We build automation for stamping shops that press appliance panels, tanks and body parts. Between two presses, people still lift out hot, oily, sharp-edged blanks and lay them in the next die. The shops want this done by a floor-standing robot arm that they can order from our catalogue, stand between existing presses and run for two shifts a day.

The arm reaches into an open press, lifts the part out and keeps it level on the way. It swings to the next press, lines the part up with the die, turns it over when the next stroke needs that, and sets it down. The gripper works by vacuum and blow-off. The air is full of oil mist and scale. The shop's own fitters must be able to change a worn cable. The arm is to be designed for ISO 10218-1. The control cabinet is a separate project.

| Need | Target or limit |
|---|---|
| Payload, gripper included | 80 kg, its centre up to 100 mm off the turn-over axis |
| Reach, swing axis to the hand's upright axis | 3100 mm |
| Swing | at least 280° in all, at 140°/s or more |
| Turning a part over | 180° |
| Repeatability | 0.2 mm |
| Floor space of the base | 1600 x 1600 mm at most |
| Mass without cabinet | 2300 kg at most |
| Supply | 380 V three-phase, 8.5 kW of motors; air at 6 bar by 8 mm hose |
| Gripper mount | ISO 9409-1-125-6-M10 |
| Floor fixing | the shops' M16 anchors |
| Volume | 150 a year |
| Works cost without cabinet | EUR 18,000 |

# The design

**What 80 kg at 3.1 m asks of the shoulder**

I start with the reach. The shoulder axis stands 280 mm ahead of the swing axis. With a lower arm of 1250 mm leaning 75° forward, a forearm of 1350 mm hanging 3° below level and a hand offset of 265 mm, I get 280 + 1207 + 1348 + 265 = 3100 mm.

The hand stays level, so the payload only moves up and down with the two links. Its 785 N therefore asks 785 x 1.207 = 950 N m of the lower arm's drive and 785 x 1.35 = 1060 N m of the forearm's. The offset at the hand loads the levelling links instead of a motor.

The forearm's drive could sit at the elbow. Motor and reducer weigh 61 kg, which at full reach would put another 61 x 9.81 x 1.207 = 720 N m on the lower arm. I put it at the shoulder instead, facing the lower arm's drive on the same axis. It turns a 450 mm crank, and a link parallel to the lower arm carries the motion to the forearm's tail.

This has a price: the parallelogram flattens. I keep arm and crank between 28° and 156° apart. At 156° the drive's peak of 4620 N m pulls 4620 / (0.45 x sin 156°) = 25 kN in the link. The middle of its bearings stands 32 mm outside the lug that holds the 40 mm pin, so this pull alone puts 25,200 x 32 / 6280 = 128 MPa in the pin. Hardened and tempered 42CrMo4 yields at some 650 MPa; fatigue at the edge of the press fit is still to be worked out. The link is also bowed: at that end a straight one would run into the lower arm's foot, whose radius, 172 mm there, comes within 11 mm of the line between its pins.

**Holding the arm's own weight**

The links weigh more than the load. A counterweight for the lower arm would have to give some 4800 N m; at 0.66 m that is 740 kg, and the robot would pass 2300 kg. I use a spring balancer. Two nested springs of 25 and 16 mm wire have a joint rate of 64 N/mm. At full reach they pull 19 kN on a heel at 250 mm, which is 4.8 kN m. A rod pulls the springs shorter, so a broken spring stays caged in the barrel.

For the crank, two 150 mm steel slabs, 120 kg together, do the job without a second spring. They return about 120 x 9.81 x 0.655 = 770 N m with the forearm near level, half of that drive's rating.

Three equal 2.4 kW motors drive swing, lower arm and crank, and the last two share one reducer size. That serves the cost aim and keeps spares few. At 15.3 N m and 85% efficiency, ratios of 141 and 118.5 give 1830 and 1540 N m. I estimate the worst holding torques at 1340 and 1140 N m, still to be measured.

**A waist with a hole in it**

Eight cables and hoses must pass a joint that turns through 320°. A motor on the swing axis would push them outside, where presses and blanks catch them. I hang the motor 142.5 mm to one side inside the pedestal. A 28-tooth pinion drives an 86-tooth hollow wheel and a hollow 35.61:1 reducer, with a 70 mm cable tube through the middle. The drive gives about 1400 N m, and 164°/s at 2990 rpm.

**Keeping the part level, then turning it**

Two parallelograms in series hold the wrist upright: a levelling link from frame to elbow triangle, and a rod from triangle to wrist. With the forearm at its highest, the rod's lever is only 450 x sin 165° = 116 mm. With the payload's centre at the tool face, payload and wrist then put (785 x 0.493 + 590 x 0.265) / 0.116 = 4.7 kN in it, and more if the centre lies further out. This is a pull, of 4700 / 393 = 12 MPa beside the M20 threads in the 30 x 18 mm stainless tube. Pushed, the tube buckles at π²EI/L² = 36 kN. Its ends have opposite threads, so turning the rod levels the flange.

The links' pivots have preloaded pairs of tapered rollers, because play there would show at the gripper. Lip seals and screwed caps keep the mist out.

In the wrist a 0.8 kW motor and a 105:1 reducer turn the hand about the upright axis. A 0.4 kW motor turns the part over: 1.3 x 81 x 0.85 gives just under 90 N m, and 80 kg at 100 mm off the axis needs 78. The wrist housing is cast in A356, since iron would weigh 2.6 times as much at the far end of the arm.

**Iron, plate and no dies**

At 150 a year, wooden patterns pay and dies don't. The arms, crank, links and triangle are sand cast in ductile iron, with 1.2° of draft. The lower arm and forearm are cored, with walls of 12 and 10 mm. Welding them from plate would mean joining hubs, forks and stop teeth one by one and then straightening the result. The forearm with its tail would be about 1930 mm long, too much for our machines, so the tail is a separate casting with four M20 screws and two dowels.

Pedestal and shoulder frame are mostly flat, so they are cut plate, welded, stress-relieved, and only then faced and bored. The far cheek's seat is bored from a mandrel in the near one's, which puts the two shoulder drives in line. Pins, spacers and caps are turned.

**Cables that a fitter can change**

The harness runs inside both arms; only the vacuum hose lies outside, along the top of the forearm. No cable slides through a guide; slack lies free between split acetal clamps. Glands and entry frames are split too, so a cable comes out with its plugs on. One doesn't yet: the turn-over motor's lead has M23 plugs, and the hand bracket's closed 20.5 mm hole must become an open slot. The two wrist cables end at couplings in the forearm, and only a short lead from there takes the bending at wrist and hand. The loops at nose and hand hang in the open, and they will wear first.

**Stopping**

Every motor has a brake. Polyurethane pads stand 1.5° past the limits of swing, lower arm and crank. On the waist, peak torque is 4200 / 0.249 = 17 kN on a pad. A full-speed hit bends the steel dog that meets it, and dog and pad are then renewed.

**Putting it together**

The waist drive goes into the pedestal, the pedestal onto the floor plate, and the frame on top. Lower arm, crank and balancer go in as one bundle, followed by the shoulder drives. Then come the counterweight, the drive link with the tail, forearm, wrist, rod, levelling link and triangle. A jack screw in the balancer's lid takes the springs' load while the heel pin goes in or out. The lid itself is welded and never opened.

**Check against the brief**

- Payload: to be tested. The turn-over axis holds it on rated torque, with 78 of just under 90 N m; the two shoulder drives rest on my estimates above.
- Reach: met, 3100 mm, at the very end of the arm-to-crank range.
- Swing: met, 320° and 164°/s. At full reach I estimate 1.6 s to get up to speed, so fast cycles should swing folded.
- Turning over: met, 180° either way.
- Repeatability: not shown. The waist gears' play of 0.3 mm alone gives 0.3 / 107.5 / 35.61 x 3100 = 0.24 mm at full reach. They must mesh more closely, and the reducers' play be added, before a test.
- Floor space: met, 1410 mm across the feet.
- Mass: met, 2070 kg.
- Supply: met, 8.4 kW of motors at 380 V, and 8 mm unions for 6 bar.
- Vacuum and blow-off: one valve block on the forearm gives both; to be tested with the gripper.
- Gripper mount: met, with six M10 threads, the dowel hole, the 80 mm recess and the 160 mm rim. A rim only as wide as the drive behind it would be 145 mm across, 15 mm short of the standard, and grippers could centre only in the recess. The wider one costs about 0.5 kg at the hand.
- Changing a cable: missed for the turn-over motor's lead until that slot is cut. The others are to be tested; clamps, glands and entry frames are split for it.
- Floor fixing: M16 anchors fit the four 18 mm holes in each foot. They are compulsory; at working speed the robot would lift a foot. Their pull in a full-speed stop must be worked out before release.
- Two shifts in oil mist: to be tested, the wrist loops first.
- ISO 10218-1: missed as long as the speed limit for arm and crank, below, has no figure; the rest is to be assessed. The two hand axes have only the controller's limits.
- Volume: suits patterns and cut plate.
- Works cost: not costed. The shared motors and reducers, sand castings and plate serve it.

Two more weak spots remain. Lower arm and crank can't use their full ranges at the same time. And the small buffer between them takes only a slow approach. A fast one could break the stop and let the arm drop with its part, and a stop for full speed has no room, as the forearm would strike the lower arm's fork only a few degrees past full reach. So the controller gets a safety-rated speed limit for arm and crank near both ends of their shared range. Its figure is still missing: what the buffers, and the claw and dog behind the small one, bear has to be worked out first, and the robot isn't released without it. In the model both drives still run at full speed there.

design.py (build123d, millimetres) builds the pieces and their assembly, and ends with product, the parts list, where each made piece names the folder of its shop programs. Its other words: bodies: what moves as one, the first standing still; joins: how the copies of a body hold; joints: a tree, each at 0 in the pose drawn; stops: copies that meet at the end of a range; loops: pins that close a linkage; couples: gears, screws, belts and cables; springs: their two ends; cables: drawn only; order: each copy with the way it comes from, and how far; show: about six seconds of the product at work; yearly: how many are made in a year; spec: the ratings, loads, sizes and flows of such a product; drives: what moves each axis; tools: tool points with their payload; unit: two parts of one bought reducer or screw; tolerances: datums, sizes and fits that matter, by piece. Part 1 of 4:

FILE: design.py
"""Five-axis parallel-link press-tending robot: 3100 reach, 80 kg payload.

The arm reaches to -x. Each link is drawn lying flat: X along it, Y across it, and Z ("depth") toward the levelling side, which is -y.
"""

import math
from collections import namedtuple

from build123d import *


Disc = namedtuple("Disc", "x y r")  # a round boss in an outline; a plain (x, y, r) is a corner with its radius
Motor = namedtuple("Motor", "side flange stator brake cap_d cap spigot circle screw shaft reach key centre")
UP = (Align.CENTER, Align.CENTER, Align.MIN)


def polar(r, angle, start=(0, 0)):
    return (start[0] + r * math.cos(math.radians(angle)), start[1] + r * math.sin(math.radians(angle)))


def ring(d, count, first=0):
    """Places on a bolt circle."""
    return [polar(d / 2, first + 360 * k / count) for k in range(count)]


def corners(x, y):
    return [(x, y), (-x, y), (-x, -y), (x, -y)]


def rotated(rows, angle):
    """Corners (x, y, r), turned about the origin."""
    return [(*polar(y, angle + 90, polar(x, angle)), r) for x, y, r in rows]


# ---------------------------------------------------------------- axes
shoulder = (-280, 1205)
arm_length, arm_angle = 1250, 64
forearm_length, forearm_angle = 1350, 29.5
crank_length, tail_angle = 450, 6
low_offset, low_angle = 340, 20  # lower levelling parallelogram
top_offset, top_angle = 450, 142.5  # upper levelling parallelogram
heel_length, heel_angle = 250, -99
wrist_offset, hand_drop, roll_drop = 265, 170, 117
trunnion = (660, 0)
lean = 90 - arm_angle  # the lower arm stands this far behind upright
hand_angle = 180  # the hand stands this far from J4's zero, at which the tool points away from the base
waist_range, arm_range, crank_range, hand_range = [-160, 160], [-40 + lean, 75 + lean], [-52, 75], [-300 - hand_angle, 300 - hand_angle]

crank_angle = forearm_angle + tail_angle
low_arm, top_arm = polar(low_offset, low_angle), polar(top_offset, top_angle)
tail_eye, heel_eye = polar(crank_length, tail_angle), polar(heel_length, heel_angle)
elbow = polar(arm_length, arm_angle, shoulder)
wrist = polar(-forearm_length, forearm_angle, elbow)
crank_pin, level_foot = polar(crank_length, crank_angle, shoulder), polar(low_offset, low_angle, shoulder)
rod_head, rod_foot = (polar(top_offset, top_angle, p) for p in (elbow, wrist))
heel_pin = polar(heel_length, arm_angle + heel_angle, shoulder)
balancer_pivot = (shoulder[0] + trunnion[0], shoulder[1] + trunnion[1])
balancer_span = math.dist(heel_pin, balancer_pivot)
balancer_angle = math.degrees(math.asin((balancer_pivot[1] - heel_pin[1]) / balancer_span))

# ---------------------------------------------------------------- shop standards
draft, stock = 1.2, 3  # sand casting: degrees, and metal left on machined faces
lead_in, press, shrink, slip, pilot = 1, 0.02, 0.05, 0.04, 0.2  # chamfer; on a diameter: the interference of bearings, and of ground pins in fine-bored lugs; the play of turned fits and of plain pilots
register, facing_cut = 0.06, 2  # the play of a drive in its finish-milled pilot; what is faced off welded plate under a reducer
zero_d = 8  # reamed holes that line up across a joint, for the pin by which its encoder is zeroed
grinding = 0.15  # left on a side
grooves = {2: (2.7, 1.6), 3: (4, 2.4)}  # face grooves by O-ring cord: width, depth
pitch = {3: 0.5, 4: 0.7, 5: 0.8, 6: 1, 8: 1.25, 10: 1.5, 12: 1.75, 16: 2, 20: 2.5}
clear = {3: 3.4, 4: 4.5, 5: 5.5, 6: 6.6, 8: 9, 10: 11, 12: 13.5, 16: 17.5, 20: 22}
tap_drill = {3: 2.5, 4: 3.3, 5: 4.2, 6: 5, 8: 6.8, 10: 8.5, 12: 10.2, 16: 14, 20: 17.5}
head_d = {3: 5.5, 4: 7, 5: 8.5, 6: 10, 8: 13, 10: 16, 12: 18, 16: 24, 20: 30}
fixing_d = 6.6  # holes by which large pieces are screwed to the machine table

# ---------------------------------------------------------------- floor plate and pedestal
foot_d, foot_rim, foot_rib, foot_tier_d, foot_hub_d, foot_hub = 290, 36, (268, 48, 52), 164, 112, 70
stud_length, stud_depth = 200, 36
studs = corners(560, 560)
plate_side, plate_t, plate_top, plate_corner = 1240, 40, 170, 30
anchor_d, anchors = 18, ring(228, 4, 45)  # between each foot's ribs, for the site's M16 floor anchors, without which the robot must not run
base_t, base_half, base_opening = 30, 356, 620
base_lug = [(base_half, 195, 10), (425, 230, 10), (425, 372, 10), (372, 425, 10), (230, 425, 10), (195, base_half, 10)]
base_screws, base_dowels, base_dowel_d = corners(388, 320), corners(290, 392), 16  # the pedestal is set on one dowel and bolted; the other's hole is then drilled and reamed through base and plate in one pass
wall_t, wall_lean, wall_foot = 12, 7, 338  # wall_foot: from the axis to the inside of a wall's lower edge
wall_z, top_z, top_t, top_side, top_opening = plate_top + base_t, 610, 40, 604, 496
wall_length = (top_z - wall_z - wall_t * math.sin(math.radians(wall_lean))) / math.cos(math.radians(wall_lean))
window, window_y, window_rim, window_rim_t = (335, 264), 230, 18, 4
drum_d, drum_t, drum_h = 545, 20, 107
seat_z, seat_t, seat_face_d, seat_fixings = 702, 40, 444, ring(480, 4, 45)
hatch, hatch_y, hatch_rim, hatch_t, panel_t, gasket_t = (270, 224), 185, 20, 50, 4, 2  # the rear wall is the back of this closed box
panel_screws = corners(125, 102) + [(0, 102), (0, -102)]
sockets, socket_cut, socket_screws = [(-85, 0), (-25, 0)], (36, 112), corners(16, 65)
fitting_d, union_d, union_hole, union_thread = 12, 16, 16.5, 20  # M12 x 1 panel fittings; M16 x 1 bulkhead unions for 8 mm hose, their hole, and the length of their thread
air_inlet = (-100, 42)  # in the rear wall, under the box
earth_stud, earth_screw = (-55, -78), (280, -160)  # on the panel, and on the floor plate
# behind each socket the cables leave the box by a split entry frame, whose grommets grip them; like the sockets, it takes the cut-out and screws of size 24 B
entry_size, entry_t, entry_pitch = (58, 147), 17, 21
entry_rows = [{"J1 power": 12, "J5": 12, "J4": 12, "J3 power": 12, "J2 power": 12}, {"earth": 4, "J1 encoder": 7, "J3 encoder": 7, "J2 encoder": 7, "valve": 5}]
entries = {name: (d, x, entry_pitch * (k - 2)) for (x, _), row in zip(sockets, entry_rows) for k, (name, d) in enumerate(row.items())}  # diameter, across, up
# the brake board, with its cell and fuses, comes out on a cover of its own
board_size, board_t, board_at, board_holes, standoff = (80, 130), 1.6, (58, 0), corners(35, 60), 10
battery_cover, battery_opening, battery_screws = (102, 164), (86, 136), corners(43, 75)
board_plugs = {"brakes": (0, 38), "signals": (-2, -10), "supply": (-27, -33), "stop": (6, -33), "backup": (28, -12)}
cell_at, cell_pegs = (26.75, -52), [(-2.75, -6), (-49.23, 6)]  # the plus pin and the two fixing holes of the AA cell's holder, Keystone 2460

# ---------------------------------------------------------------- motors
large = Motor(180, 18, 148, 40, 90, 28, 114.3, 200, 12, 35, 65, (10, 8, 40), 8)  # 2.4 kW, J1 to J3
medium = Motor(110, 12, 116, 36, 76, 38, 95, 130, 8, 19, 45, (6, 6, 28), 5)  # 0.8 kW, J4
small = Motor(80, 10, 76, 28, 60, 14, 70, 90, 6, 19, 35, (6, 6, 22), 5)  # 0.4 kW, J5
spigot_h = 3
large_seal, medium_seal = (127, 3), (102, 2)  # O-rings under the flanges: bore, cord

# ---------------------------------------------------------------- harness
harness = {"J2 power": (12, 337.5), "J3 power": (12, 22.5), "J2 encoder": (7, 292.5), "J3 encoder": (7, 67.5), "J4": (12, 247.5), "J5": (12, 112.5), "valve": (5, 202.5), "air": (8, 157.5)}  # diameter, angle in the waist
harness_r, lanes = 21, {"J4": 21, "valve": 6, "air": -5, "J5": -21}  # lanes: the depth at which each runs in the arms
bracket_at, bracket_foot, bracket_h, bracket_width, bracket_t, bracket_screws = (185, -60), 50, 195, 110, 4, [(34, 35), (34, -35)]
gland_z, gland_thread, insert_h = 140, (63, 1.5), 25
bend_k = 0.38  # of the brackets, which are all bent from one sheet
vacuum_d = harness["air"][0]  # beyond the valve, the vacuum hose takes the air's lane
# split clamps of acetal: two screws draw a bar onto a plate, or onto a second bar, and their notches are smaller than the cables
clamp_t, clamp_bar, clamp_plate, clamp_squeeze, clamp_screws = 12, (88, 12), 40, 0.5, [(36, 0), (-36, 0)]
clamp_margin, rebate_depth = 10, 2  # a plate lies half over a cast opening, in a flat rebate that the core forms, and is screwed down on both sides of it
coupling_strip, coupling_screws, coupling_z, coupling_thread = (46, 74, 84), [(32, 28), (32, -28)], 54, (25, 1.5)  # a bent strip: foot, leg, width
wrist_strip, wrist_strip_screws, wrist_clamp = (34, 131, 34), [(24, 9), (24, -9)], (-35, -108)

# ---------------------------------------------------------------- end stops
overrun = 1.5  # degrees past the controller's limit at which a pad or buffer is met
small_buffer, large_buffer = (20, 10, 6, 6), (30, 15, 8, 10)  # polyurethane: diameter, height, thread, its length
waist_pad, shoulder_pad, pad_floor = (40, 18, 20), (50, 35, 40), 3  # polyurethane of 95 Shore A: length, width, height; what is left under its screw's head
Stop = namedtuple("Stop", "r width height angle offset pad_z")  # a mitred block: its sides stand at this angle to its middle, and this far short of a plane through the axis


def stop_half(stop):
    """Half a stop's length, along its middle."""
    return stop.r * math.tan(math.radians(stop.angle)) - stop.offset / math.cos(math.radians(stop.angle))


# J1: the stem of a steel dog, keyed into the frame's floor, meets a pad on a block that is welded to the pedestal. The drive's peak torque is 17 kN there, which pad and stem bear.
# At full speed, reach and load (9.5 kJ) the stem bends by some 42 degrees, at 13 kN m and 170 kN, and so stops the arm; dog and pad are then renewed
stop_dog_r, stop_dog_angle, stop_dog_t, stop_stem, stop_notch, stop_dog_ear = 250, -15, 50, 50, 180, 40
stop_dog_screws, stop_key, stop_dog_tip = [(108, 0), (-108, 0)], (stop_notch / 2 - 1, 15), 125  # the key: half its length, and its depth in the notch
stop_dog_half = [(stop_stem / 2, -64, 3), (stop_stem / 2, 35, 19), (65, 35, 19), (65, -stop_key[1], 3), (stop_key[0], -stop_key[1], 3), (stop_key[0], 0, 0),
                 (stop_dog_tip, 0, 0), (stop_dog_tip, stop_dog_ear, 3), (90, stop_dog_ear, 3), (90, 100, 30)]
stop_dog_rows = stop_dog_half + [(-x, y, r) for x, y, r in stop_dog_half[::-1]]
stop_block, stop_block_step = Stop(249, 40, 35, 180 - waist_range[1] - overrun, stop_stem / 2 + waist_pad[2], 26), top_z + top_t + drum_h - seat_z - seat_t  # it steps over the drum's rim
waist_zero = polar(236, 210)
# J2 and J3: a lug on each cheek, with a pad to each side, stands between two buttressed teeth that are cast on the arm's foot or the crank's hub. The drives' peak torque puts 20 MPa on a pad at most.
# At full speed and load (1.4 kJ) the pad is crushed to a quarter of its height, at some 220 kN, and is then renewed; that is 230 MPa in a tooth, and 200 in a lug
stop_lug, stop_lug_angles = Stop(180, 50, 40, 21, shoulder_pad[2], 23), (5, -125)
tooth_shape = [(128, 0, 4), (202, 0, 4), (202, 26, 10), (76, 112, 4)]


def tooth_rows(angle, side):
    """The tooth that meets the pad on this side of a lug, when the lug stands at this angle to the link."""
    return rotated([(x, side * y, r) for x, y, r in tooth_shape][::side], angle + side * stop_lug.angle)


# ---------------------------------------------------------------- waist drive
waist_z = seat_z + seat_t - facing_cut  # the reducer's flange lies on the seat
waist_case_d, waist_out_d, waist_flange_t, waist_below, waist_above = 380, 340, 25, 130, 46
waist_case_screws, waist_out_screws = ring(410, 16), ring(280, 12, 15)
waist_spigot_d, waist_spigot_h, sun_d, sun_spigot_h = 320, 3, 120, 4  # these centre the gear case and the wheel
waist_port = (95, 0)  # grease goes in under the gear case, and comes out here on top
waist_case_rows = [(150, -waist_below - waist_spigot_h), (waist_spigot_d / 2, -waist_below - waist_spigot_h, 0.5), (waist_spigot_d / 2, -waist_below), (waist_case_d / 2, -waist_below, 1), (waist_case_d / 2, 0), (220, 0, 1), (220, waist_flange_t, 1), (185, waist_flange_t), (185, 36, 1), (170.05, 36), (170.05, -10), (176, -10), (176, -30), (150, -30)]
waist_out_rows = [(60.05, -104), (149.9, -104), (149.9, -29.95), (175.9, -29.95), (175.9, -10.05), (170, -10.05), (170, waist_above, 1), (41, waist_above), (41, -19.95), (64, -19.95), (64, -40.05), (60.05, -40.05)]
sun_rows = [(43, -waist_below - 8 - sun_spigot_h), (sun_d / 2, -waist_below - 8 - sun_spigot_h, 0.5), (sun_d / 2, -40), (63.9, -40), (63.9, -20), (43, -20)]
module, pinion_teeth, wheel_teeth, backlash = 2.5, 28, 86, 0.15
waist_motor_y = module * (pinion_teeth + wheel_teeth) / 2
gear_case_h, gear_case_floor, gear_case_parting, pinion_way, key_play = 70, 30, 15, 78, 0.2
gear_case_z = waist_z - waist_below - gear_case_h
gear_case_rows = [Disc(0, 0, 188), Disc(70, 212, 22), Disc(-70, 212, 22)]
gear_rim_rows, gear_room_rows = [Disc(0, 0, 174), Disc(0, waist_motor_y, 60)], [Disc(0, 0, 155), Disc(0, waist_motor_y, 41)]
gear_case_screws = [polar(172, 90 + a) for a in range(40, 321, 35)]
grease_plugs = [(-100, -45), (100, -45)]
pinion_z, pinion_width, wheel_z, wheel_width = 33, 32, 36, 26  # above the gear case's underside
wheel_screws, wheel_bearing, tube_seal = ring(103, 6), (120, 150, 16), (80, 100, 10)
wheel_bearing_z, seal_shoulder = 14, 2
wheel_seat, wheel_float = wheel_bearing[1] + slip, 1  # the reducer locates the wheel, so this bearing's outer ring slides in a seat that is deeper than it
wheel_journal = (wheel_bearing[0] + press) / 2
wheel_rows = [(43, wheel_bearing_z - wheel_z, 1), (wheel_journal, wheel_bearing_z - wheel_z, 1), (wheel_journal, -6), (64, -6), (64, 0),
              (module * (wheel_teeth + 2) / 2, 0), (module * (wheel_teeth + 2) / 2, wheel_width), ((sun_d + press) / 2, wheel_width, 0.5), ((sun_d + press) / 2, wheel_width - sun_spigot_h), (43, wheel_width - sun_spigot_h, 1)]
wheel_hub_rows = [*wheel_rows[:5], (wheel_rows[0][0], 0)]
pinion_bore, pinion_hub_d, pinion_hub = large.shaft + press + slip, 56, 20
pinion_rows = [(pinion_bore / 2, -pinion_hub, 1), (pinion_hub_d / 2, -pinion_hub, 1), (pinion_hub_d / 2, 0), (module * (pinion_teeth + 2) / 2, 0), (module * (pinion_teeth + 2) / 2, pinion_width), (pinion_bore / 2, pinion_width, 1)]
tube_length, tube_screws = waist_z + waist_above - gear_case_z + 2, ring(96, 4, 45)
tube_rows = [(35, -tube_length, 1), (38, -tube_length), (40, 6 - tube_length), (40, -20), (41 - slip / 2, -18), (41 - slip / 2, 0), (55, 0, 0.5), (55, 8, 0.5), (35, 8, 2)]  # a pilot under its flange, and a cone that opens the seal

# ---------------------------------------------------------------- shoulder frame, about the shoulder axis
cheek_in, cheek_t = 200, 40
cheek_out = cheek_in + cheek_t
floor_z, floor_t, floor_recess, floor_hole, floor_fixings = 783, 40, 3, 120, corners(150, 115)
floor_rows = [(-255, -cheek_in, 0), (295, -cheek_in, 0), (295, 110, 10), (235, 142, 10), (100, 142, 10), (68, cheek_in, 10), (-255, cheek_in, 0)]  # its far rear corner clears the crank on its buffer
sole = floor_z - shoulder[1]
near_cheek_rows = [(20, sole, 4), (579, sole, 4), Disc(*trunnion, 77), (575, 52, 90), (425, 58, 130), Disc(*low_arm, 67), (163, 63, 12), Disc(0, 0, 165)]
far_cheek_rows = [(20, sole, 4), (330, sole, 4), (330, -330, 60), Disc(0, 0, 165), Disc(*polar(stop_lug.r - 4, stop_lug_angles[1]), 50)]  # its rear edge, and the bulge under its stop lug
front_windows = [[(40, -358, 8), (130, -358, 8), (91, -187, 10), (-37, -199, 8)], [(186, -358, 8), (269, -358, 8), (172, -128, 12), (130, -134, 12)]]
rear_windows = [[(385, -335, 22), (443, -268, 60), (486, -168, 10), (336, -220, 22)],
                [Disc(473, -316, 28), Disc(576, -179, 28)], [Disc(324, -35, 26), Disc(390, -8, 26)],
                [(285, -163, 10), (400, -118, 10), (382, -71, 10), (267, -116, 10)], [(448, -92, 10), (563, -48, 10), (545, -1, 10), (430, -45, 10)]]
cheek_face_d, cheek_fixings = 340, [(-62, -180), (113, -168), (215, -105), (298, -330)]
arm_zero, crank_zero = polar(182, -98), (180, -75)  # in the cheeks: they line up with the lower arm upright, and with the forearm level
strut_t, strut_depth, strut_fixings = 30, -100, [(505, -340), (560, -250), (622, -90)]
strut_rows = [(415, sole + floor_t, 0), (572, sole + floor_t, 0), Disc(*trunnion, 56)]
strut_face_d, strut_eye_t = 140, 18  # its eye is faced down, so that the trunnion's cap clears the drive link
web_size, web_t, web_at, web_angle = (150, 2 * cheek_in), 20, (-14, -300), 115

# ---------------------------------------------------------------- shoulder drives: z runs from the output face to the motor
hub_face, hub_recess, hub_r = 190, 4, 140
drive_case_d, drive_out_d, drive_spigot_d = 284, 245, 270
drive_flange, drive_ring_z, drive_motor_z, drive_grip = cheek_out - facing_cut - hub_face, 75, 115, 65
ring_screws, ring_dowels, out_screws = ring(304, 16), ring(304, 2, -11.25), ring(190, 12, 15)  # each cheek's dowel holes are reamed through the flange of its own reducer, seated in its pilot
drive_case_rows = [(122.55, 10), (drive_case_d / 2, 10, 1), (drive_case_d / 2, drive_flange), (162.5, drive_flange, 1), (162.5, drive_ring_z, 1), (drive_spigot_d / 2, drive_ring_z),
                   (drive_spigot_d / 2, 77.5), (132, 77.5), (132, 82.8), (drive_spigot_d / 2, 82.8), (drive_spigot_d / 2, 85, 0.5), (122.55, 85), (122.55, 60), (130, 60), (130, 30), (122.55, 30)]
drive_out_rows = [(0, 0), (drive_out_d / 2, 0, 1), (drive_out_d / 2, 30.05), (129.9, 30.05), (129.9, 59.95), (drive_out_d / 2, 59.95), (drive_out_d / 2, 82), (25.5, 82), (25.5, 45), (15.5, 45), (15.5, 18), (0, 18)]
drive_input_rows = [(0, 20), (15, 20), (15, 46), (25, 46), (25, 105), (17.53, 105, 0.5), (17.53, 50), (0, 50)]
ring_rim, ring_h = 20, drive_motor_z - drive_ring_z
drive_ring_rows = [((drive_spigot_d + register) / 2, 0, 1), (167.5, 0, 1), (167.5, ring_rim, 1), (136, ring_rim), (126, ring_h), (large.spigot / 2 + slip / 2, ring_h, 1), (large.spigot / 2 + slip / 2, 12), ((drive_spigot_d + register) / 2, 12)]
ring_plugs = [(0, 110), (0, -110)]
support_bearing, support_float = (100, 150, 24), 2  # its seat is deeper than it, and its clearance is C4, so the three bearings in a row don't bind
support_seat = support_bearing[1] + slip  # it is pressed onto the crank, and its outer ring slides into the lower arm

# ---------------------------------------------------------------- link pivots: z = 0 is the face under the cap
link_bearing, link_seal, elbow_bearing, elbow_seal = (40, 68, 19), (48, 62, 7), (70, 110, 25), (85, 110, 8)
link_cup, elbow_cup, link_cage, elbow_cage = 14.5, 19, (65, 5.5), (100, 6)  # ISO 355, 32008 X and 32014 X: a cup is narrower than its bearing, and the cage needs this room beside it
eye_t, lug_t, eye_gap, cap_t, cap_crown = 50, 40, 2, 12, (72, 16)  # an eye holds the bearings, a lug the pin
cap_sink, nut_z = 6.5, 2
cup_ring, cup_seat = (61, 67.8, 6), link_bearing[1] - press  # a pair stands back to back on this ring, its load centres 36 apart; the cap clamps the cups, and the locknut sets the preload
cap_spigot, single_depth = link_bearing[2] - link_cup - nut_z, link_bearing[2] - nut_z
cups_depth, pair_depth = single_depth + cup_ring[2] + link_cup, single_depth + cup_ring[2] + link_bearing[2]
small_cap_d, large_cap_d, cap_margin = 100, 112, 14
small_cap_screws, large_cap_screws = ring(small_cap_d - cap_margin, 6, 30), ring(large_cap_d - cap_margin, 6, 25)
journal = (link_bearing[0] + press) / 2
nut_thread, elbow_thread = (35, 1.5), (65, 2)
nose_end = nut_z - 1  # of a pin's journal
pin_nose = [(journal, nose_end, 0.5), (16.2, nose_end), (16.2, nut_z + 2), (nut_thread[0] / 2, nut_z + 2), (nut_thread[0] / 2, nut_z + 10, 1), (0, nut_z + 10)]
pin_back, pin_r = -eye_t - eye_gap - lug_t, (link_bearing[0] + shrink) / 2
link_pin_rows = [(0, pin_back - 4), (27, pin_back - 4, 1), (27, pin_back), (pin_r, pin_back), (pin_r, pin_back + lug_t - 2), (journal, pin_back + lug_t), *pin_nose]

# ---------------------------------------------------------------- lower arm
arm_half, arm_wall, arm_edge, arm_pad, fork_half, fork_x = 130, 12, 8, 133, 85, 1066
arm_rows = [Disc(0, 0, 174), (255, -12, 300), (720, -4, 2500), Disc(arm_length, 0, 98), (640, 209, 2600), (170, 202, 600)]
arm_room_rows = [Disc(0, 0, 160), (250, 2, 300), (720, 9, 2500), (1040, -42, 20), (1040, 123, 20), (640, 196, 2600), (170, 189, 600)]
foot_opening, foot_opening_width, foot_clamp = 203, 96, (168, 25)  # the clamp stands off the opening's middle, so that the cables clear the front web
arm_openings = [[(545, -70, 12), (655, -70, 12), (655, 40, 12), (545, 40, 12)], [(770, -80, 12), (900, -80, 12), (900, 30, 12), (770, 30, 12)],
                [(*polar(v, foot_opening + 90, polar(u, foot_opening)), 12) for u, v in ((175 + a, b) for a, b in corners(55, foot_opening_width / 2))], [(1000, -25, 12), (1120, -25, 12), (1120, 95, 12), (1000, 95, 12)]]
arm_opening_half = 62
fork_rows = [(fork_x, -150, 20), (1400, -150, 20), (1400, 180, 20), (fork_x, 180, 20)]
heel_rows, heel_back, heel_web, heel_front = [Disc(*heel_eye, 42), (105, -128, 14), (-100, -132, 14)], -25, 40, 55
arm_lug_rows, arm_lug_half = [(226, -76, 8), (278, -74, 8), (282, -5, 8), (212, -25, 8)], 45
arm_lug_room_rows = [(235, -63, 8), (266, -62, 8), (270, 20, 8), (214, 10, 8)]  # the lug is cored from inside, to an even wall
arm_lug_back, tooth_top, support_boss_top = -126, hub_face + 2, support_bearing[2] - arm_half + 14
arm_teeth = [tooth_rows(stop_lug_angles[0] - arm_angle - limit + side * overrun, side) for limit, side in zip(arm_range, (1, -1))]
# lower arm and crank stop each other: a buffer between their lugs is met at 17 degrees apart, and one between a claw and a dog on their hubs at the other end
claw_angle, claw_rows, claw_back = -45, [(140, -56, 6), (164, -56, 6), (164, -10, 3), (140, -10, 3)], -154
claw_apart = 156 + overrun
claw_step_rows, claw_step_back = [(106, -56, 6), (156, -56, 6), (156, -10, 3), (106, -10, 3)], -144  # the claw runs on inward, low enough to clear the crank's hub
cover_at, cover_angle, cover_size, cover_t, cover_screws = (600, -14), -2, (172, 150), 3, [(-71, 0), (71, 0)]  # on a cast pad, over the opening by which the harness is laid
arm_fixings = [(-25, -195), (22, -184), (182, -10), (1135, 20), (1150, 72), (0, 149), (-125, -80)]
elbow_screws, bush_d, bush_play, bush_flange_d, bush_t = ring(144, 8, 22.5), elbow_seal[0], 0.15, 170, 12
shim_t = 1  # picked so that the bushes meet the cones without springing the fork

# ---------------------------------------------------------------- crank, with its web's middle at z = 0
crank_depth, crank_web, crank_hub, crank_bore, stub_shoulder = -175, 17, 28, 66, 45
crank_recess = -hub_face - crank_depth
crank_rows = [Disc(0, 0, hub_r + 6), (366, -215, 60), (500, -212, 20), (570, -30, 20), Disc(crank_length, 0, 61), (312, -30, 60), (200, -70, 30)]
crank_lug_face, crank_lug_angle, crank_lug_top = (264, -8), 19, 84
crank_lug_rows = [(232, -80, 8), (305, -55, 8), (*polar(28, crank_lug_angle, crank_lug_face), 8), (*polar(-28, crank_lug_angle, crank_lug_face), 8)]
crank_teeth = [tooth_rows(stop_lug_angles[1] - crank_angle - limit + side * overrun, side) for limit, side in zip(crank_range, (1, -1))]
dog_nose, dog_squeeze = [(106, -10, 3), (138, -10, 3)], 1  # so many degrees after its buffer, the dog's nose meets the claw's step, and keeps the forearm off the fork
dog_rows, dog_top, dog_buffer_r = [*rotated(dog_nose, dog_squeeze), (138, 0, 2), (166, 0, 3), (166, 40, 6), (106, 40, 6)], 42, 152
weight_rows, weight_t, weight_front = [(476, -212, 10), (495, -238, 10), (560, -226, 30), (832, -186, 10), (838, -132, 10), (680, -22, 30), (560, -10, 14), (500, -120, 60)], 150, 25
weight_count, weight_stud = 2, (360, 30)  # two slabs, one behind the other, on three studs: length, and depth in the crank
weight_screws, weight_seat = [(560, -170), (620, -65), (770, -145)], -23
crank_fixings = [(235, -125), (420, -170), (680, -130)]

# ---------------------------------------------------------------- the two links, with their middles at z = 0
link_half, link_edge, pocket_depth = 17, 4, 10
level_depth = cheek_out + eye_gap + eye_t / 2
drive_depth = crank_depth + lug_t / 2 + eye_gap + eye_t / 2
level_rows = [Disc(0, 0, 61), (62, -60, 40), (300, -153, 150), (1180, -32, 40), Disc(arm_length, 0, 58), (1178, 36, 40), (335, -74, 200), (74, 4, 40)]
level_pockets = [[Disc(112, -43, 19), Disc(268, -98, 19)], [Disc(422, -99, 19), Disc(708, -60, 19)], [Disc(846, -42, 19), Disc(1136, -4, 19)]]
level_fixings = [(186, -69), (771, -34), (774, -70), (978, -25)]
drive_rows = [Disc(0, 0, 63), (345, -213, 200), (905, -213, 200), Disc(arm_length, 0, 63), (895, -70, 200), (355, -70, 200)]
drive_pockets = [[Disc(118, -46, 36), Disc(295, -117, 40)], [Disc(450, -141, 44), Disc(800, -141, 44)], [Disc(955, -117, 40), Disc(1132, -46, 36)]]
drive_fixings = [(200, -79), (625, -141), (1050, -79)]

# ---------------------------------------------------------------- forearm and its tail
fore_half, fore_wall, fore_edge, fore_pad = 78, 10, 7, 81
fore_rows = [Disc(-forearm_length, 0, 68), (-1250, -46, 100), (-205, 104, 90), Disc(0, 0, 90), (135, 18, 50), (240, 18, 14), (240, 170, 20), (205, 188, 60), (150, 244, 60), (-195, 293, 300), (-1150, 122, 800)]
fore_room_rows = [Disc(-forearm_length, 0, 56), (-1250, -35, 300), (-200, 116, 100), (-90, 20, 14), (100, 2, 12), (100, 238, 20), (-195, 281, 290), (-1150, 111, 800)]
fore_tail_room_rows, fore_tail_room_side = [(70, 32, 10), (224, 32, 10), (224, 160, 20), (146, 231, 40), (70, 241, 10)], [(60, 3), (230, 3), (230, 12), (131, 67), (60, 67)]
fore_slope = 8.2  # of its underside
fore_openings, fore_opening_half = [(-1235, 60), (-1086, 112), (-814, 158), (-540, 104)], 46  # where along it, how long
fairlead_along, coupling_along = 10, 45  # from the middles of the first two
ridge_elbow = (-1290, 30)  # where along it and how deep the vacuum hose goes back in
inlet_at, inlet_angle, inlet_width = (-149, 38), 220, 62
fore_inlet_rows = [(*polar(v, inlet_angle + 90, polar(u, inlet_angle, inlet_at)), 12) for u, v in corners(50, inlet_width / 2)]
fore_port, fore_port_d = (-832, 100), 58
elbow_seat_depth, elbow_core_d, nose_inside = 36, 96, 45
elbow_press = 0.07  # the interference of the elbow's cups, whose seats are milled
elbow_seat = elbow_bearing[1] - elbow_press
elbow_hub_r, elbow_nipple = fore_rows[3].r, 290  # greases both elbow bearings from between them
lap_x, lap_face = 122, -40  # the tail is bolted on, as no machine here takes 1950 of length
lap_screws, lap_dowels, lap_dowel_d = [(154, 56), (212, 52), (154, 160), (212, 134)], [(218, 93), (148, 204)], 16
lap_slot = (lap_dowel_d + 2, lap_dowel_d + slip)  # in the tail, the second dowel stands in a slot that points at the first: length, width
lap_slot_angle = math.degrees(math.atan2(lap_dowels[1][1] - lap_dowels[0][1], lap_dowels[1][0] - lap_dowels[0][0]))
fore_taper = [(135, fore_half), (247, 16)]  # its near side closes in toward the tail
fore_fixings = [(-1150, 50), (-350, 175), (40, 190), (-60, 240), (70, 100)]
tail_depth = -68
tail_face = drive_depth + lug_t / 2 + eye_gap + eye_t - tail_depth
tail_lap_rows = [(lap_x + 4, 22, 12), (300, 18, 12), (308, 184, 20), (205, 234, 60), (lap_x + 4, 240, 12)]
tail_rows = [(258, 16, 12), Disc(*tail_eye, 63), (258, 168, 12)]
tail_back, tail_lap_back = -34, -12

# ---------------------------------------------------------------- triangle, with its front web's middle at z = 0
triangle_depth, triangle_half, triangle_pocket = 200, 18, 14
triangle_rise = level_depth + lug_t / 2 + eye_gap + eye_t / 2 - triangle_depth
triangle_rows = [Disc(0, 0, 63), Disc(*low_arm, 62), (246, 152, 30), (14, 194, 200), Disc(*top_arm, 53)]
triangle_pockets = [[(6, -20, 12), (6, 178, 12), (-350, 304, 12), (-374, 242, 12), (-28, -34, 12)], [(34, -34, 12), (234, 38, 12), (234, 136, 14), (34, 172, 14)]]
ramp = (60, 204)
triangle_knob, triangle_fixings = (-334, 314, 15), [(-265, 225), (-15, 160), (-75, 50)]
rod_depth, rod_d, rod_bore, rod_end_reach, rod_locknut_t = 152.5, 30, 18, 84, 10
rod_length = forearm_length - 2 * rod_end_reach
rod_boss, rod_pilot, rod_pin_sink, rod_pin_screws = 20, 24, 8, ring(46, 6, 10)
rod_ball, rod_eye_d, rod_thread = (20, 25), 50, (20, 1.5)  # left-handed at the triangle, so that turning the rod sets its length
rod_pin_rows = [(0, -8), ((rod_pilot - slip) / 2, -8, 1), ((rod_pilot - slip) / 2, 0), (31, 0, 0.5), (31, 10, 0.5), (13.5, 10), (13.5, 15), ((rod_ball[0] - slip) / 2, 15), ((rod_ball[0] - slip) / 2, 38, 0.5),
                (6.4, 38), (6.4, 42), (8, 42), (8, 65, 1.5), (0, 65)]

# ---------------------------------------------------------------- elbow and wrist shafts, about the arm's middle plane
elbow_inner = fore_pad - elbow_seat_depth + elbow_bearing[2]
elbow_outer, elbow_r = arm_pad + shim_t + bush_t, (elbow_bearing[0] - press) / 2  # the shaft slides in by hand, and its locknut clamps bushes, cones and spacer into one stack
triangle_face = triangle_depth + eye_t / 2
bush_end = elbow_inner - arm_pad - shim_t
bush_rows = [(elbow_r + slip / 2, bush_end, 1), ((bush_d - bush_play) / 2, bush_end, 1), ((bush_d - bush_play) / 2, 0), (bush_flange_d / 2, 0, 0.5), (bush_flange_d / 2, bush_t, 1), (elbow_r + slip / 2, bush_t, 1)]
elbow_spacer_half = fore_pad - elbow_seat_depth  # the spacer is picked to set the bearings' preload
elbow_spacer_rows = [(elbow_r + pilot / 2, -elbow_spacer_half, 1), (39, -elbow_spacer_half, 0.5), (39, elbow_spacer_half, 0.5), (elbow_r + pilot / 2, elbow_spacer_half, 1)]
elbow_key, wrist_key = (19, 15), (12, 10)  # hexagon sockets, by which the shafts are held against their locknuts: across flats, depth
elbow_shaft_rows = [(0, -elbow_outer - 18), (elbow_thread[0] / 2, -elbow_outer - 18, 1.5), (elbow_thread[0] / 2, -elbow_outer - 2), (31, -elbow_outer - 2), (31, -elbow_outer + 2), (elbow_r, -elbow_outer + 2, 1),
                    (elbow_r, elbow_outer), (42, elbow_outer), (42, elbow_outer + 10, 1), (link_seal[0] / 2, elbow_outer + 10), (link_seal[0] / 2, triangle_face - pair_depth, 0.5), (journal, triangle_face - pair_depth),
                    *[(r, z + triangle_face, *c) for r, z, *c in pin_nose]]
wrist_half, wrist_face, wrist_sole, wrist_deck = 120, 125, -140, -95
link_spacer, wrist_spacer = eye_t + eye_gap - pair_depth, wrist_face - single_depth - fore_pad  # the wrist's spacers are picked to set its preload
wrist_r = (link_bearing[0] - press) / 2  # the shaft slides in by hand, and its two locknuts clamp cones, spacers and forearm into one stack
wrist_nose = [(min(r, wrist_r), z + wrist_face, *c) for r, z, *c in pin_nose]
wrist_shaft_rows = [(r, -z, *c) for r, z, *c in wrist_nose[::-1]] + wrist_nose

# ---------------------------------------------------------------- wrist housing, about its pivot
wrist_front = [(-371, -92, 40), (-366, wrist_sole - 5, 10), (-119, wrist_sole - 5, 14), Disc(0, 0, 77)]
wrist_near_rows = [*wrist_front, (-205, 118, 290), Disc(*top_arm, 59), (-405, 226, 20)]
wrist_far_rows = [*wrist_front, (-135, -48, 80), (-376, -48, 14)]
wrist_window_rows = [(-296, -33, 18), (-178, -33, 25), (-146, 0, 20), (-146, 58, 20), (-296, 152, 22)]
wrist_gap_rows = [(-460, wrist_deck, 20), (-150, wrist_deck, 14), (-150, -118, 30), (-186, -190, 20), (120, -190, 20), (120, 380, 20), (-460, 380, 20)]
wrist_fixings = [(-350, 0), (-335, 180), (-112, 45)]
# J4 drive: z runs up from the output face
turn_case_d, turn_out_d, turn_flange, turn_top, turn_motor_z = 160, 135, hand_drop + wrist_sole, 72, 105
turn_case_screws, turn_out_screws, turn_adapter_screws = ring(175, 12, 15), ring(100, 6, 30), ring(146, 4)
turn_case_rows = [(67.55, 12), (75, 12), (75, 18), (95, 18, 1), (95, turn_flange, 1), (turn_case_d / 2, turn_flange), (turn_case_d / 2, turn_top, 1),
                  (67.35, turn_top), (67.35, turn_top - 1.6), (64.65, turn_top - 1.6), (64.65, turn_top), (62, turn_top), (62, 46), (72, 46), (72, 30), (67.55, 30)]
turn_out_rows = [(0, -2), (turn_out_d / 2, -2, 0.5), (turn_out_d / 2, 30.05), (71.9, 30.05), (71.9, 45.95), (61.9, 45.95), (61.9, 68), (15.5, 68), (15.5, 55), (9.5, 55), (9.5, 28), (0, 28)]
turn_input_rows = [(0, 30), (9, 30), (9, 56), (15, 56), (15, 98), (9.53, 98, 0.5), (9.53, 60), (0, 60)]
turn_adapter_h = turn_motor_z - turn_top
turn_seal, turn_plugs, turn_plug_z = (130, 2), (22.5, 202.5), 18  # grease fill and vent
turn_port = (30, 0)  # and its drain, in the output's face
turn_adapter_rows = [(medium.spigot / 2 + slip / 2, -3, 0.5), (62 - slip / 2, -3, 0.5), (62 - slip / 2, 0), ((turn_case_d - slip) / 2, 0, 1), ((turn_case_d - slip) / 2, turn_adapter_h, 1), (medium.spigot / 2 + slip / 2, turn_adapter_h, 1)]

# ---------------------------------------------------------------- J5 bracket and drive: z runs from the output face to the motor
deck_rows, deck_t, deck_recess, deck_edge, neck_h = [(-102, -78, 30), (112, -78, 12), (112, 78, 12), (-102, 78, 30)], 20, 2, 2, 15
deck_z = -neck_h - deck_t
hand_zero = polar(106, 210)  # it lines up with a hole in the wrist's sole at J4's zero
# the J5 cable and the vacuum hose hang in a free loop from the wrist's clamp to this bent strip, and lay themselves round the smooth neck toward J4's ends
hand_strip, hand_strip_bend, hand_strip_x, hand_strip_screws = (27, 46, 70), 45, -106, [(17, 25), (17, -25)]
hand_gland, hand_gland_thread, hand_union = (28, -15), (20, 1.5), (28, 15)
# the neck between the J4 reducer and the deck; its rim keeps the loop off the reducer's screws
winder_rows = [(38, -neck_h - deck_recess, 1), (turn_out_d / 2, -neck_h - deck_recess, 0.5), (turn_out_d / 2, 0.5 - neck_h), (78, 0.5 - neck_h, 0.5), (78, 3), (81, 6), (98, 6, 1), (98, 9, 1),
               ((turn_out_d + register) / 2, 9, 1), ((turn_out_d + register) / 2, -deck_recess), (38, -deck_recess, 1)]
face_x, face_t, face_r, face_cut = 72, 25, 78, 1
gusset_t, gusset_y = 12, 66
gusset_rows = [(face_x, deck_z, 0), (-42, deck_z, 0), (face_x, -140, 0)]
gusset_window_rows = [(face_x - 12, deck_z - 12, 5), (4, deck_z - 12, 5), (face_x - 12, -98, 5)]
roll_x, roll_flange, roll_spigot_d = 200, (35, 55), 110
roll_motor_z = roll_x - face_x
roll_case_screws, roll_out_screws = ring(132, 8, 22.5), ring(58, 6)
roll_case_rows = [(52.55, 10), (59, 10, 1), (59, roll_flange[0]), (72.5, roll_flange[0], 1), (72.5, roll_flange[1], 1), (roll_spigot_d / 2, roll_flange[1]),
                  (roll_spigot_d / 2, 58.6), (53.5, 58.6), (53.5, 61.4), (roll_spigot_d / 2, 61.4), (roll_spigot_d / 2, 65, 0.5), (48, 65), (48, 48), (56, 48), (56, 30), (52.55, 30)]
roll_out_rows = [(0, 0), (52.5, 0, 0.5), (52.5, 30.05), (55.9, 30.05), (55.9, 47.95), (47.9, 47.95), (47.9, 62), (8.5, 62), (8.5, 26), (0, 26)]
roll_input_rows = [(0, 28), (8, 28), (8, 88), (15, 88), (15, 122), (9.53, 122, 0.5), (9.53, 93), (0, 93)]
roll_adapter_h = roll_motor_z - face_t + face_cut - roll_flange[1]
roll_seal, input_seal, roll_plugs, roll_plug_z = (107, 2), (30, 47, 7), (45, 225), 24
roll_adapter_rows = [(roll_spigot_d / 2 + slip / 2, 0, 1), (72.5, 0, 1), (72.5, roll_adapter_h, 1), ((small.spigot - slip) / 2, roll_adapter_h), ((small.spigot - slip) / 2, roll_adapter_h + 4, 1), (input_seal[1] / 2, roll_adapter_h + 4, 0.5), (input_seal[1] / 2, 12), (roll_spigot_d / 2 + slip / 2, 12)]
tool_h, tool_screws, tool_dowel = 28, ring(125, 6, 30), (62.5, 0)  # ISO 9409-1-125-6-M10
tool_flange_rows = [(0, 0), (52.5 + slip / 2, 0), (52.5 + slip / 2, -3, 0.5), (56, -3, 0.5), (56, 11), (80, 11, 1), (80, tool_h, 1), (40, tool_h, 1), (40, tool_h - 8), (0, tool_h - 8)]

# ---------------------------------------------------------------- balancer: z runs back along its axis from the trunnions
balancer_depth, barrel_d, barrel_wall, barrel_front, barrel_rear = 65, 260, 10, -300, 275
barrel_in = barrel_d / 2 - barrel_wall
boss_d, trunnion_bush, pull_bush = 70, (40, 44, 13), (40, 44, 30)
trunnion_gap, trunnion_play, trunnion_end_play = 4, 0.08, 1.5  # from a boss to the welded frame; of a pin in its bush; from its shoulder to the boss, so that the barrel floats into line with the heel
boss_foot = cheek_in - balancer_depth - trunnion_gap - trunnion_bush[2]
spring_seat, tray_z, tray_t, tray_dish = barrel_front + 8, 172, 22, 14  # the tray is dished for its screw's head
spring_step = 6  # the inner spring stands on the steps that centre the outer one
# silicon-chromium bar, wound hot to opposite hands, with ground ends, shot-peened and preset by the spring's maker, and drawn as tubes
# from upright to full reach they work between 200 and 570 MPa (outer), and 190 and 480 (inner)
springs = {"Outer spring": (226, 25, 9.5, 635, 0), "Inner spring": (164, 16, 14, 645, spring_step)}  # outside, wire, active coils, free length, step
outer_step, inner_step = (outside / 2 - wire - 1 for outside, wire, *_ in springs.values())
tube_play, tray_gap = 1.5, 5  # on the radius: the tube's bore is left raw, so only the rod's two bushes guide the tray
head_front, head_back, guide_d, guide_length = barrel_front - 22, spring_seat + 16, 56, 200
head_rows = [(guide_d / 2, head_front, 0.5), (barrel_d / 2, head_front, 2), (barrel_d / 2, barrel_front), (barrel_in - tube_play, barrel_front), (barrel_in - tube_play, spring_seat, 1),
             (outer_step, spring_seat), (outer_step, spring_seat + spring_step, 1), (inner_step, spring_seat + spring_step), (inner_step, head_back, 2), (guide_d / 2, head_back, 1)]
guide_end, guide_bore = head_front + guide_length, 42
guide_press, guide_grip = 0.08, 8  # the head grips the guide only behind the front bush, and is a plain pilot round it

guide_rows = [(pull_bush[1] / 2, head_front, 0.5), ((guide_d - slip) / 2, head_front, 1), ((guide_d - slip) / 2, head_back - guide_grip - 2), ((guide_d + guide_press) / 2, head_back - guide_grip),
              ((guide_d + guide_press) / 2, head_back), (31.5, head_back), (31.5, guide_end, 1), (pull_bush[1] / 2, guide_end, 0.5),
              (pull_bush[1] / 2, guide_end - pull_bush[2]), (guide_bore / 2, guide_end - pull_bush[2]), (guide_bore / 2, head_front + pull_bush[2]), (pull_bush[1] / 2, head_front + pull_bush[2])]
lid_t, lid_eye, lid_vent = 12, (0, 98), (0, -90)
lid_rows = [(0, -4), (barrel_in - tube_play, -4, 1), (barrel_in - tube_play, 0), (barrel_d / 2, 0), (barrel_d / 2, lid_t, 3), (0, lid_t)]
tray_rows = [(clear[20] / 2, -tray_dish), (pull_bush[0] / 2 + slip, -tray_dish), (pull_bush[0] / 2 + slip, -26, 1), (inner_step, -26, 2), (inner_step, -spring_step), (outer_step, -spring_step, 1), (outer_step, 0),
             (barrel_in - tray_gap, 0, 1), (barrel_in - tray_gap, tray_t, 1), (17, tray_t, 1), (17, tray_t - tray_dish), (clear[20] / 2, tray_t - tray_dish)]
boss_rows = [(trunnion_bush[1] / 2, 0), (boss_d / 2 - 0.1, 0, 0.5), (boss_d / 2 - 0.1, trunnion_bush[2]), (trunnion_bush[1] / 2, trunnion_bush[2], 0.5)]  # faced and bored in line after welding
pull_ball, pull_eye_d, pull_thread, pull_reach = (25, 20), 64, (24, 2), 62
pull_length = balancer_span - pull_reach + tray_z - tray_dish
trunnion_d, trunnion_cap_d, trunnion_cap_t, trunnion_sink, trunnion_screws = 48, 86, 12, 8, ring(68, 4)
trunnion_face_d, trunnion_shim = 116, (110, 4)  # a shim lies on each spot face; it is picked from 2 to 6 thick, to take up what the welding has left, and to set the end play
heel_head, heel_flats = 10, 32  # the flats hold the pin against its locknut
heel_pin_rows = [(0, heel_back - heel_head), (19, heel_back - heel_head, 1), (19, heel_back), ((pull_ball[0] - press) / 2, heel_back), ((pull_ball[0] - press) / 2, heel_front + 17, 0.5), (8, heel_front + 17), (8, heel_front + 21), (10, heel_front + 21), (10, heel_front + 50, 2), (0, heel_front + 50)]

# ---------------------------------------------------------------- valve box, on the ridge of the forearm
box_x, box_length, box_height, box_bevel, box_half, box_t, box_foot = -846, 304, 86, 34, 60, 2, 22
box_screws = [(side * (box_length / 2 + 13), 0) for side in (1, -1)]
valve_size, valve_screws, box_duct, duct_d = (110, 50, 36), [(0, 0), (52, 0)], (-95, 0), 28
valve_x = 28  # its exhaust port stands right under the silencer
knob_at, gauge_at, outlet_at = (72, 0), (-42, 58), (-132, 14)


# ================================================================ sketches and features that many pieces share
def outline(rows, grow=0):
    """The face that runs anticlockwise round discs and through rounded corners, moved outward by grow."""
    sides, bends = [], []
    for a, b in zip(rows, rows[1:] + rows[:1]):
        ra, rb = (row.r if isinstance(row, Disc) else 0 for row in (a, b))
        t = math.atan2(b[1] - a[1], b[0] - a[0]) + math.asin((ra - rb) / math.dist(a[:2], b[:2]))
        normal = Vector(math.sin(t), -math.cos(t))
        sides.append((normal, normal.dot(Vector(*a[:2])) + ra + grow))
    for row, (n0, c0), (n1, c1) in zip(rows, sides[-1:] + sides, sides):
        if isinstance(row, Disc):
            centre, r = Vector(row.x, row.y), row.r + grow
        else:
            turn = n0.cross(n1).Z
            r = row[2] and math.copysign(row[2], turn) + grow
            centre = Vector((c0 - r) * n1.Y - (c1 - r) * n0.Y, (c1 - r) * n0.X - (c0 - r) * n1.X) / turn
        bends.append((centre + n0 * r, Vector(-n0.Y, n0.X), centre + n1 * r))
    edges = []
    for (start, heading, end), following in zip(bends, bends[1:] + bends[:1]):
        if (end - start).length > 1e-6:
            edges.append(Edge.make_tangent_arc(start, heading, end))
        edges.append(Edge.make_line(end, following[0]))
    return Face(Wire(edges))


def chamfered(rows):
    """The points of a turned section from (radius, z) rows; a third number is a chamfer at that corner."""
    points = []
    for before, (r, z, *c), after in zip(rows[-1:] + rows, rows, rows[1:] + rows[:1]):
        if c:
            points += [(r + (p[0] - r) * c[0] / math.dist(p[:2], (r, z)), z + (p[1] - z) * c[0] / math.dist(p[:2], (r, z))) for p in (before, after)]
        else:
            points.append((r, z))
    return points


def section(rows):
    """A half section about Z, for revolve."""
    return Face(Wire.make_polygon([(r, 0, z) for r, z in chamfered(rows)]))


def turned(rows):
    with BuildPart() as piece:
        revolve(section(rows), Axis.Z)
    return piece.part


def sleeve(bore, outside, width, edge=0.3):
    return turned([(bore / 2, 0, edge), (outside / 2, 0, edge), (outside / 2, width, edge), (bore / 2, width, edge)])


def slab(rows, back, front, edge, grow=0, lean=draft):
    """A cast body from z = back to front, drafted both ways from the parting at z = 0, its edges rounded."""
    halves = []
    for height in (front, -back):
        with BuildPart() as half:
            if height:
                extrude(outline(rows, grow), height, dir=(0, 0, 1), taper=lean)
                if edge:
                    fillet(half.faces().sort_by(Axis.Z)[-1].edges(), edge)
        halves.append(half.part if height else None)
    with BuildPart() as body:
        if front:
            add(halves[0])
        if back:
            add(halves[1].mirror(Plane.XY))
    return body.part


def pad(r, root, top, flare=3):
    """A drafted round boss that grows from z = root to top out of a flare."""
    way = math.copysign(1, top - root)
    return turned([(0, root - way), (r + flare, root - way), (r + flare, root), (r, root + way * flare), (r - max(abs(top - root) - flare, 0) * math.tan(math.radians(2 * draft)), top), (0, top)]
                  if abs(top - root) > flare else [(0, root - way), (r + flare, root - way), (r + flare, root), (r + flare - abs(top - root), top), (0, top)])


def boss(r, back, front):
    """A drafted round boss through the parting."""
    lean = math.tan(math.radians(2 * draft))
    return turned([(0, back), (r + back * lean, back), (r, 0), (r - front * lean, front), (0, front)])


def scoop(rows, floor, depth, edge=4, lean=8):
    """The tool that sinks a cast pocket with rounded corners from z = floor + depth down to floor."""
    return slab(rows, -depth - 1, 0, edge, lean=lean).moved(Pos(0, 0, floor + depth + 1))


def on(z, places=((0, 0),), facing=1):
    """Places on the face at z; holes made there run against its facing."""
    return Locations(*[Location((x, y, z), (0 if facing > 0 else 180, 0, 0)) for x, y in places])


def tapped(size, depth):
    """A blind coarse thread, with its tap drill three pitches deeper."""
    Hole(size / 2, depth)
    Hole(tap_drill[size] / 2, depth + 3 * pitch[size])


def seat(d, depth, mouth=lead_in):
    """A bored seat with its lead-in."""
    add(turned([(0, -depth), (d / 2, -depth), (d / 2, -mouth), (d / 2 + mouth, 0), (0, 0)]), mode=Mode.SUBTRACT)


def groove(size):
    """The face groove of an O-ring."""
    r, (width, depth) = sum(size) / 2, grooves[size[1]]
    add(turned([(r - width / 2, -depth), (r + width / 2, -depth), (r + width / 2, 0), (r - width / 2, 0)]), mode=Mode.SUBTRACT)


def radial(r, angle, z):
    """A place on a round face, with Z out of it."""
    return Plane((*polar(r, angle), z), (0, 0, 1), (*polar(1, angle), 0)).location


def grease_way(depth):
    """M8 x 1 for a plug or nipple, and the way on from it."""
    Hole(4, 10)
    Hole(3.5, depth)


def bearing_eye(at, face, screws, depth=cups_depth, through=eye_t, facing=1):
    """The seat of a pivot's cups, the room for the inner cone of a pair, the seat of its seal, and the threads of its cap."""
    with on(face, [at], facing):
        seat(cup_seat, depth)
        if depth == cups_depth:
            Hole(link_cage[0] / 2, depth + link_cage[1])
        Hole(link_seal[1] / 2, through + 1)
        with Locations(*screws):
            tapped(6, 12)


def buffer_thread(size):
    tapped(size[2], size[3] + 2)


def set_back(z):
    """What a cast wall has lost to its draft at this height over the parting."""
    return abs(z) * math.tan(math.radians(draft))


def gear(teeth):
    """Involute teeth of 20 degrees; a gap's middle lies on +X."""
    r, angle = module * teeth / 2, math.radians(20)
    base, root, tip = r * math.cos(angle), r - 1.25 * module, r + module
    involute = lambda a: math.tan(a) - a
    half = lambda q: math.degrees((math.pi * module / 2 - backlash) / (2 * r) + involute(angle) - involute(math.acos(min(base / q, 1))))
    radii = [max(base, root) + (tip - max(base, root)) * k / 4 for k in range(5)]
    edges = []
    for k in range(teeth):
        middle = 360 * (k + 0.5) / teeth
        flanks = [[polar(q, middle + side * half(q)) for q in [root] * (root < base) + radii] for side in (-1, 1)]
        edges += [Edge.make_spline([Vector(p) for p in flank]) for flank in flanks]
        edges += [Edge.make_three_point_arc(flanks[0][-1], polar(tip, middle), flanks[1][-1]),
                  Edge.make_three_point_arc(flanks[1][0], polar(root, middle + 180 / teeth), polar(root, middle + 360 / teeth - half(root)))]
    return Face(Wire(edges))


def plate(face, thickness, openings=()):
    """Cut plate."""
    with BuildPart() as piece:
        extrude(face, thickness, dir=(0, 0, 1))
        for opening in openings:
            extrude(opening, thickness, dir=(0, 0, 1), mode=Mode.SUBTRACT)
    return piece.part


def oblong(size, r, at=(0, 0)):
    return outline([(at[0] + x, at[1] + y, r) for x, y in corners(size[0] / 2, size[1] / 2)])


def disc(d, at=(0, 0)):
    return Face(Wire.make_circle(d / 2, Plane((*at, 0))))


def bent_strip(size, bend, foot_holes, leg_holes):
    """A bracket with one bend, whose outer faces meet in the Y axis: its foot runs along +X, and its leg rises. Holes: diameter, places."""
    (foot, leg, width), inset = size, bracket_t / 2 * math.tan(math.radians(bend / 2))
    with BuildPart() as strip:
        with BuildSketch(Plane.XZ):
            with BuildLine():
                FilletPolyline((foot, bracket_t / 2), (inset, bracket_t / 2), polar(leg - inset, 180 - bend, (inset, bracket_t / 2)), radius=1.5 * bracket_t)
            trace(line_width=bracket_t)
        extrude(amount=width / 2, both=True)
        for d, places in foot_holes:
            with on(bracket_t, places):
                Hole(d / 2, bracket_t)
        for d, places in leg_holes:
            with Locations(leg_face(bend)), Locations(*places):
                Hole(d / 2, bracket_t)
    return strip.part


def leg_face(bend=90):
    """The outside of a bent strip's leg: X runs up it, and Z out of it."""
    return Rot(0, bend - 180, 0)


def key_socket(flats, depth):
    """A drilled and broached hexagon socket, with room for the chips under it."""
    Hole(flats / 2 - 0.25, depth + 4)
    add(Solid.extrude(outline([(*at, 0) for at in ring(flats / math.cos(math.radians(30)), 6)]), (0, 0, -depth)), mode=Mode.SUBTRACT)


def rebate(mouth, half, length):
    """The part of a core that forms a flat seat in a cast wall. mouth: on its floor, with X along the draw and Z out; length: along Y."""
    near, far = sorted((-math.copysign(3, length), length + math.copysign(3, length)))
    block = slab([(near, -10, 3), (far, -10, 3), (far, 40, 3), (near, 40, 3)], -half - 1, half + 1, 0)
    return block.moved(Plane.YZ.location).split(Plane.XY).moved(mouth)


def lengthwise(points, reach=600):
    """A body with this (x, z) side view, running far both ways in Y."""
    return Solid.extrude(Face(Wire.make_polygon([(x, -reach, z) for x, z in points])), (0, 2 * reach, 0))


# ================================================================ floor plate and pedestal
def foot_casting(extra=0):
    with BuildPart() as foot:
        revolve(section([(0, 0), (foot_d / 2, 0), (foot_d / 2 - 1, foot_rim, 3), (0, foot_rim)]), Axis.Z)
        length, width, height = foot_rib
        for size in ((length, width), (width, length)):
            add(slab([(x, y, 10) for x, y in corners(size[0] / 2, size[1] / 2)], 0, height, 3, lean=3))
        add(pad(foot_tier_d / 2, foot_rim, height))
        add(pad(foot_hub_d / 2, height, foot_hub + extra))
    return foot.part


def make_foot():
    with BuildPart() as foot:
        add(foot_casting())
        with on(foot_hub):
            tapped(20, stud_depth + 4)
        with on(foot_rim, anchors):
            Hole(anchor_d / 2)
    return foot.part


def make_floor_plate():
    with BuildPart() as piece:
        extrude(oblong((plate_side, plate_side), plate_corner), plate_t)
        with on(plate_t, studs + base_screws):
            Hole(10)
        with on(plate_t, base_dowels[::2]):
            Hole(base_dowel_d / 2)
        with on(plate_t, [bracket_at]), Locations(*bracket_screws):
            tapped(8, 16)
        with on(plate_t, [earth_screw]):
            tapped(6, 14)
    return piece.part


def base_outline():
    turn = lambda x, y, k: (x, y) if k == 0 else turn(-y, x, k - 1)
    return outline([(*turn(x, y, k), r) for k in range(4) for x, y, r in base_lug])


def make_pedestal_base():
    with BuildPart() as piece:
        add(plate(base_outline(), base_t, [oblong((base_opening, base_opening), 60)]))
        with on(base_t, base_screws):
            Hole(clear[20] / 2)
        with on(base_t, base_dowels):
            Hole(base_dowel_d / 2)
    return piece.part


def wall_outline(half):
    top = half - wall_length * math.sin(math.radians(wall_lean))
    return outline([(-half, 0, 0), (half, 0, 0), (top, wall_length, 0), (-top, wall_length, 0)])


def inner_wall_outline():
    return wall_outline(wall_foot - wall_t * math.sin(math.radians(wall_lean)) * math.tan(math.radians(wall_lean)))


def make_window_wall():
    return plate(wall_outline(wall_foot + wall_t), wall_t, [oblong(window, 14, (0, window_y))])


def make_front_wall():
    return plate(inner_wall_outline(), wall_t)


def hatch_opening():
    return oblong([v - 2 * hatch_rim for v in hatch], 8)


def make_rear_wall():
    with BuildPart() as piece:
        add(plate(inner_wall_outline(), wall_t, [disc(union_hole, air_inlet), *(oblong(socket_cut, 3, (x, y + hatch_y)) for x, y in sockets)]))
        with on(wall_t, [(x, y + hatch_y) for x, y in sockets]), Locations(*socket_screws):
            Hole(2.5)
    return piece.part


def make_window_rim():
    return plate(oblong([v + 2 * window_rim for v in window], 14 + window_rim), window_rim_t, [oblong(window, 14)])


def make_pedestal_top():
    return plate(oblong((top_side, top_side), 10), top_t, [disc(top_opening)])


def make_drum():
    return plate(disc(drum_d), drum_h, [disc(drum_d - 2 * drum_t)])


def make_reducer_seat():
    with BuildPart() as piece:
        extrude(disc(drum_d - 2 * drum_t), seat_t)
        with on(seat_t):
            Hole(seat_face_d / 2, facing_cut)
        with on(seat_t - facing_cut):
            seat(waist_case_d + register, seat_t)
        with on(seat_t, waist_case_screws):
            Hole(6)
        with on(seat_t, [waist_zero]):
            Hole(zero_d / 2)
        with on(seat_t, seat_fixings):
            Hole(fixing_d / 2)
    return piece.part


def pad_places(stop):
    """The two sides of a stop, each with Z out of it."""
    return [Plane((0, side * stop_half(stop), stop.pad_z), (*polar(1, side * stop.angle), 0), (*polar(1, side * (stop.angle + 90)), 0)).location for side in (1, -1)]


def mitred(stop):
    """A stop, with X away from its axis, and the threads of its two pads."""
    half, slant = stop_half(stop), stop.width / 2 * math.tan(math.radians(stop.angle))
    with BuildPart() as piece:
        extrude(outline([(x, y + math.copysign(slant, x * y), 0) for x, y in corners(stop.width / 2, half)]), stop.height, dir=(0, 0, 1))
        with Locations(*pad_places(stop)):
            tapped(5, 11)
    return piece.part


def make_stop_block():
    with BuildPart() as block:
        add(mitred(stop_block))
        Box(stop_block.width, 4 * stop_half(stop_block), stop_block_step, align=(Align.MIN, Align.CENTER, Align.MIN), mode=Mode.SUBTRACT)
    return block.part


def make_stop_lug():
    return mitred(stop_lug)


def make_stop_dog():
    with BuildPart() as dog:
        extrude(outline(stop_dog_rows), stop_dog_t, dir=(0, 0, 1))
        with Locations(Plane((0, stop_dog_ear, stop_dog_t / 2), (1, 0, 0), (0, 1, 0))), Locations(*stop_dog_screws):
            Hole(clear[16] / 2, stop_dog_ear)
    return dog.part


def make_panel_gasket():
    return plate(oblong(hatch, 10), gasket_t, [hatch_opening(), *(disc(clear[6], at) for at in panel_screws)])


def make_battery_gasket():
    return plate(oblong(battery_cover, 6), gasket_t, [oblong(battery_opening, 3), *(disc(clear[4], at) for at in battery_screws)])


def make_battery_cover():
    with BuildPart() as piece:
        add(plate(oblong(battery_cover, 6), panel_t, [disc(clear[4], at) for at in battery_screws]))
        with on(panel_t, board_holes):
            Hole(1.5)
    return piece.part


def make_connector_frame():
    with BuildPart() as piece:
        add(plate(oblong(hatch, 10), hatch_t, [hatch_opening()]))
        with on(hatch_t, panel_screws):
            tapped(6, 14)
    return piece.part
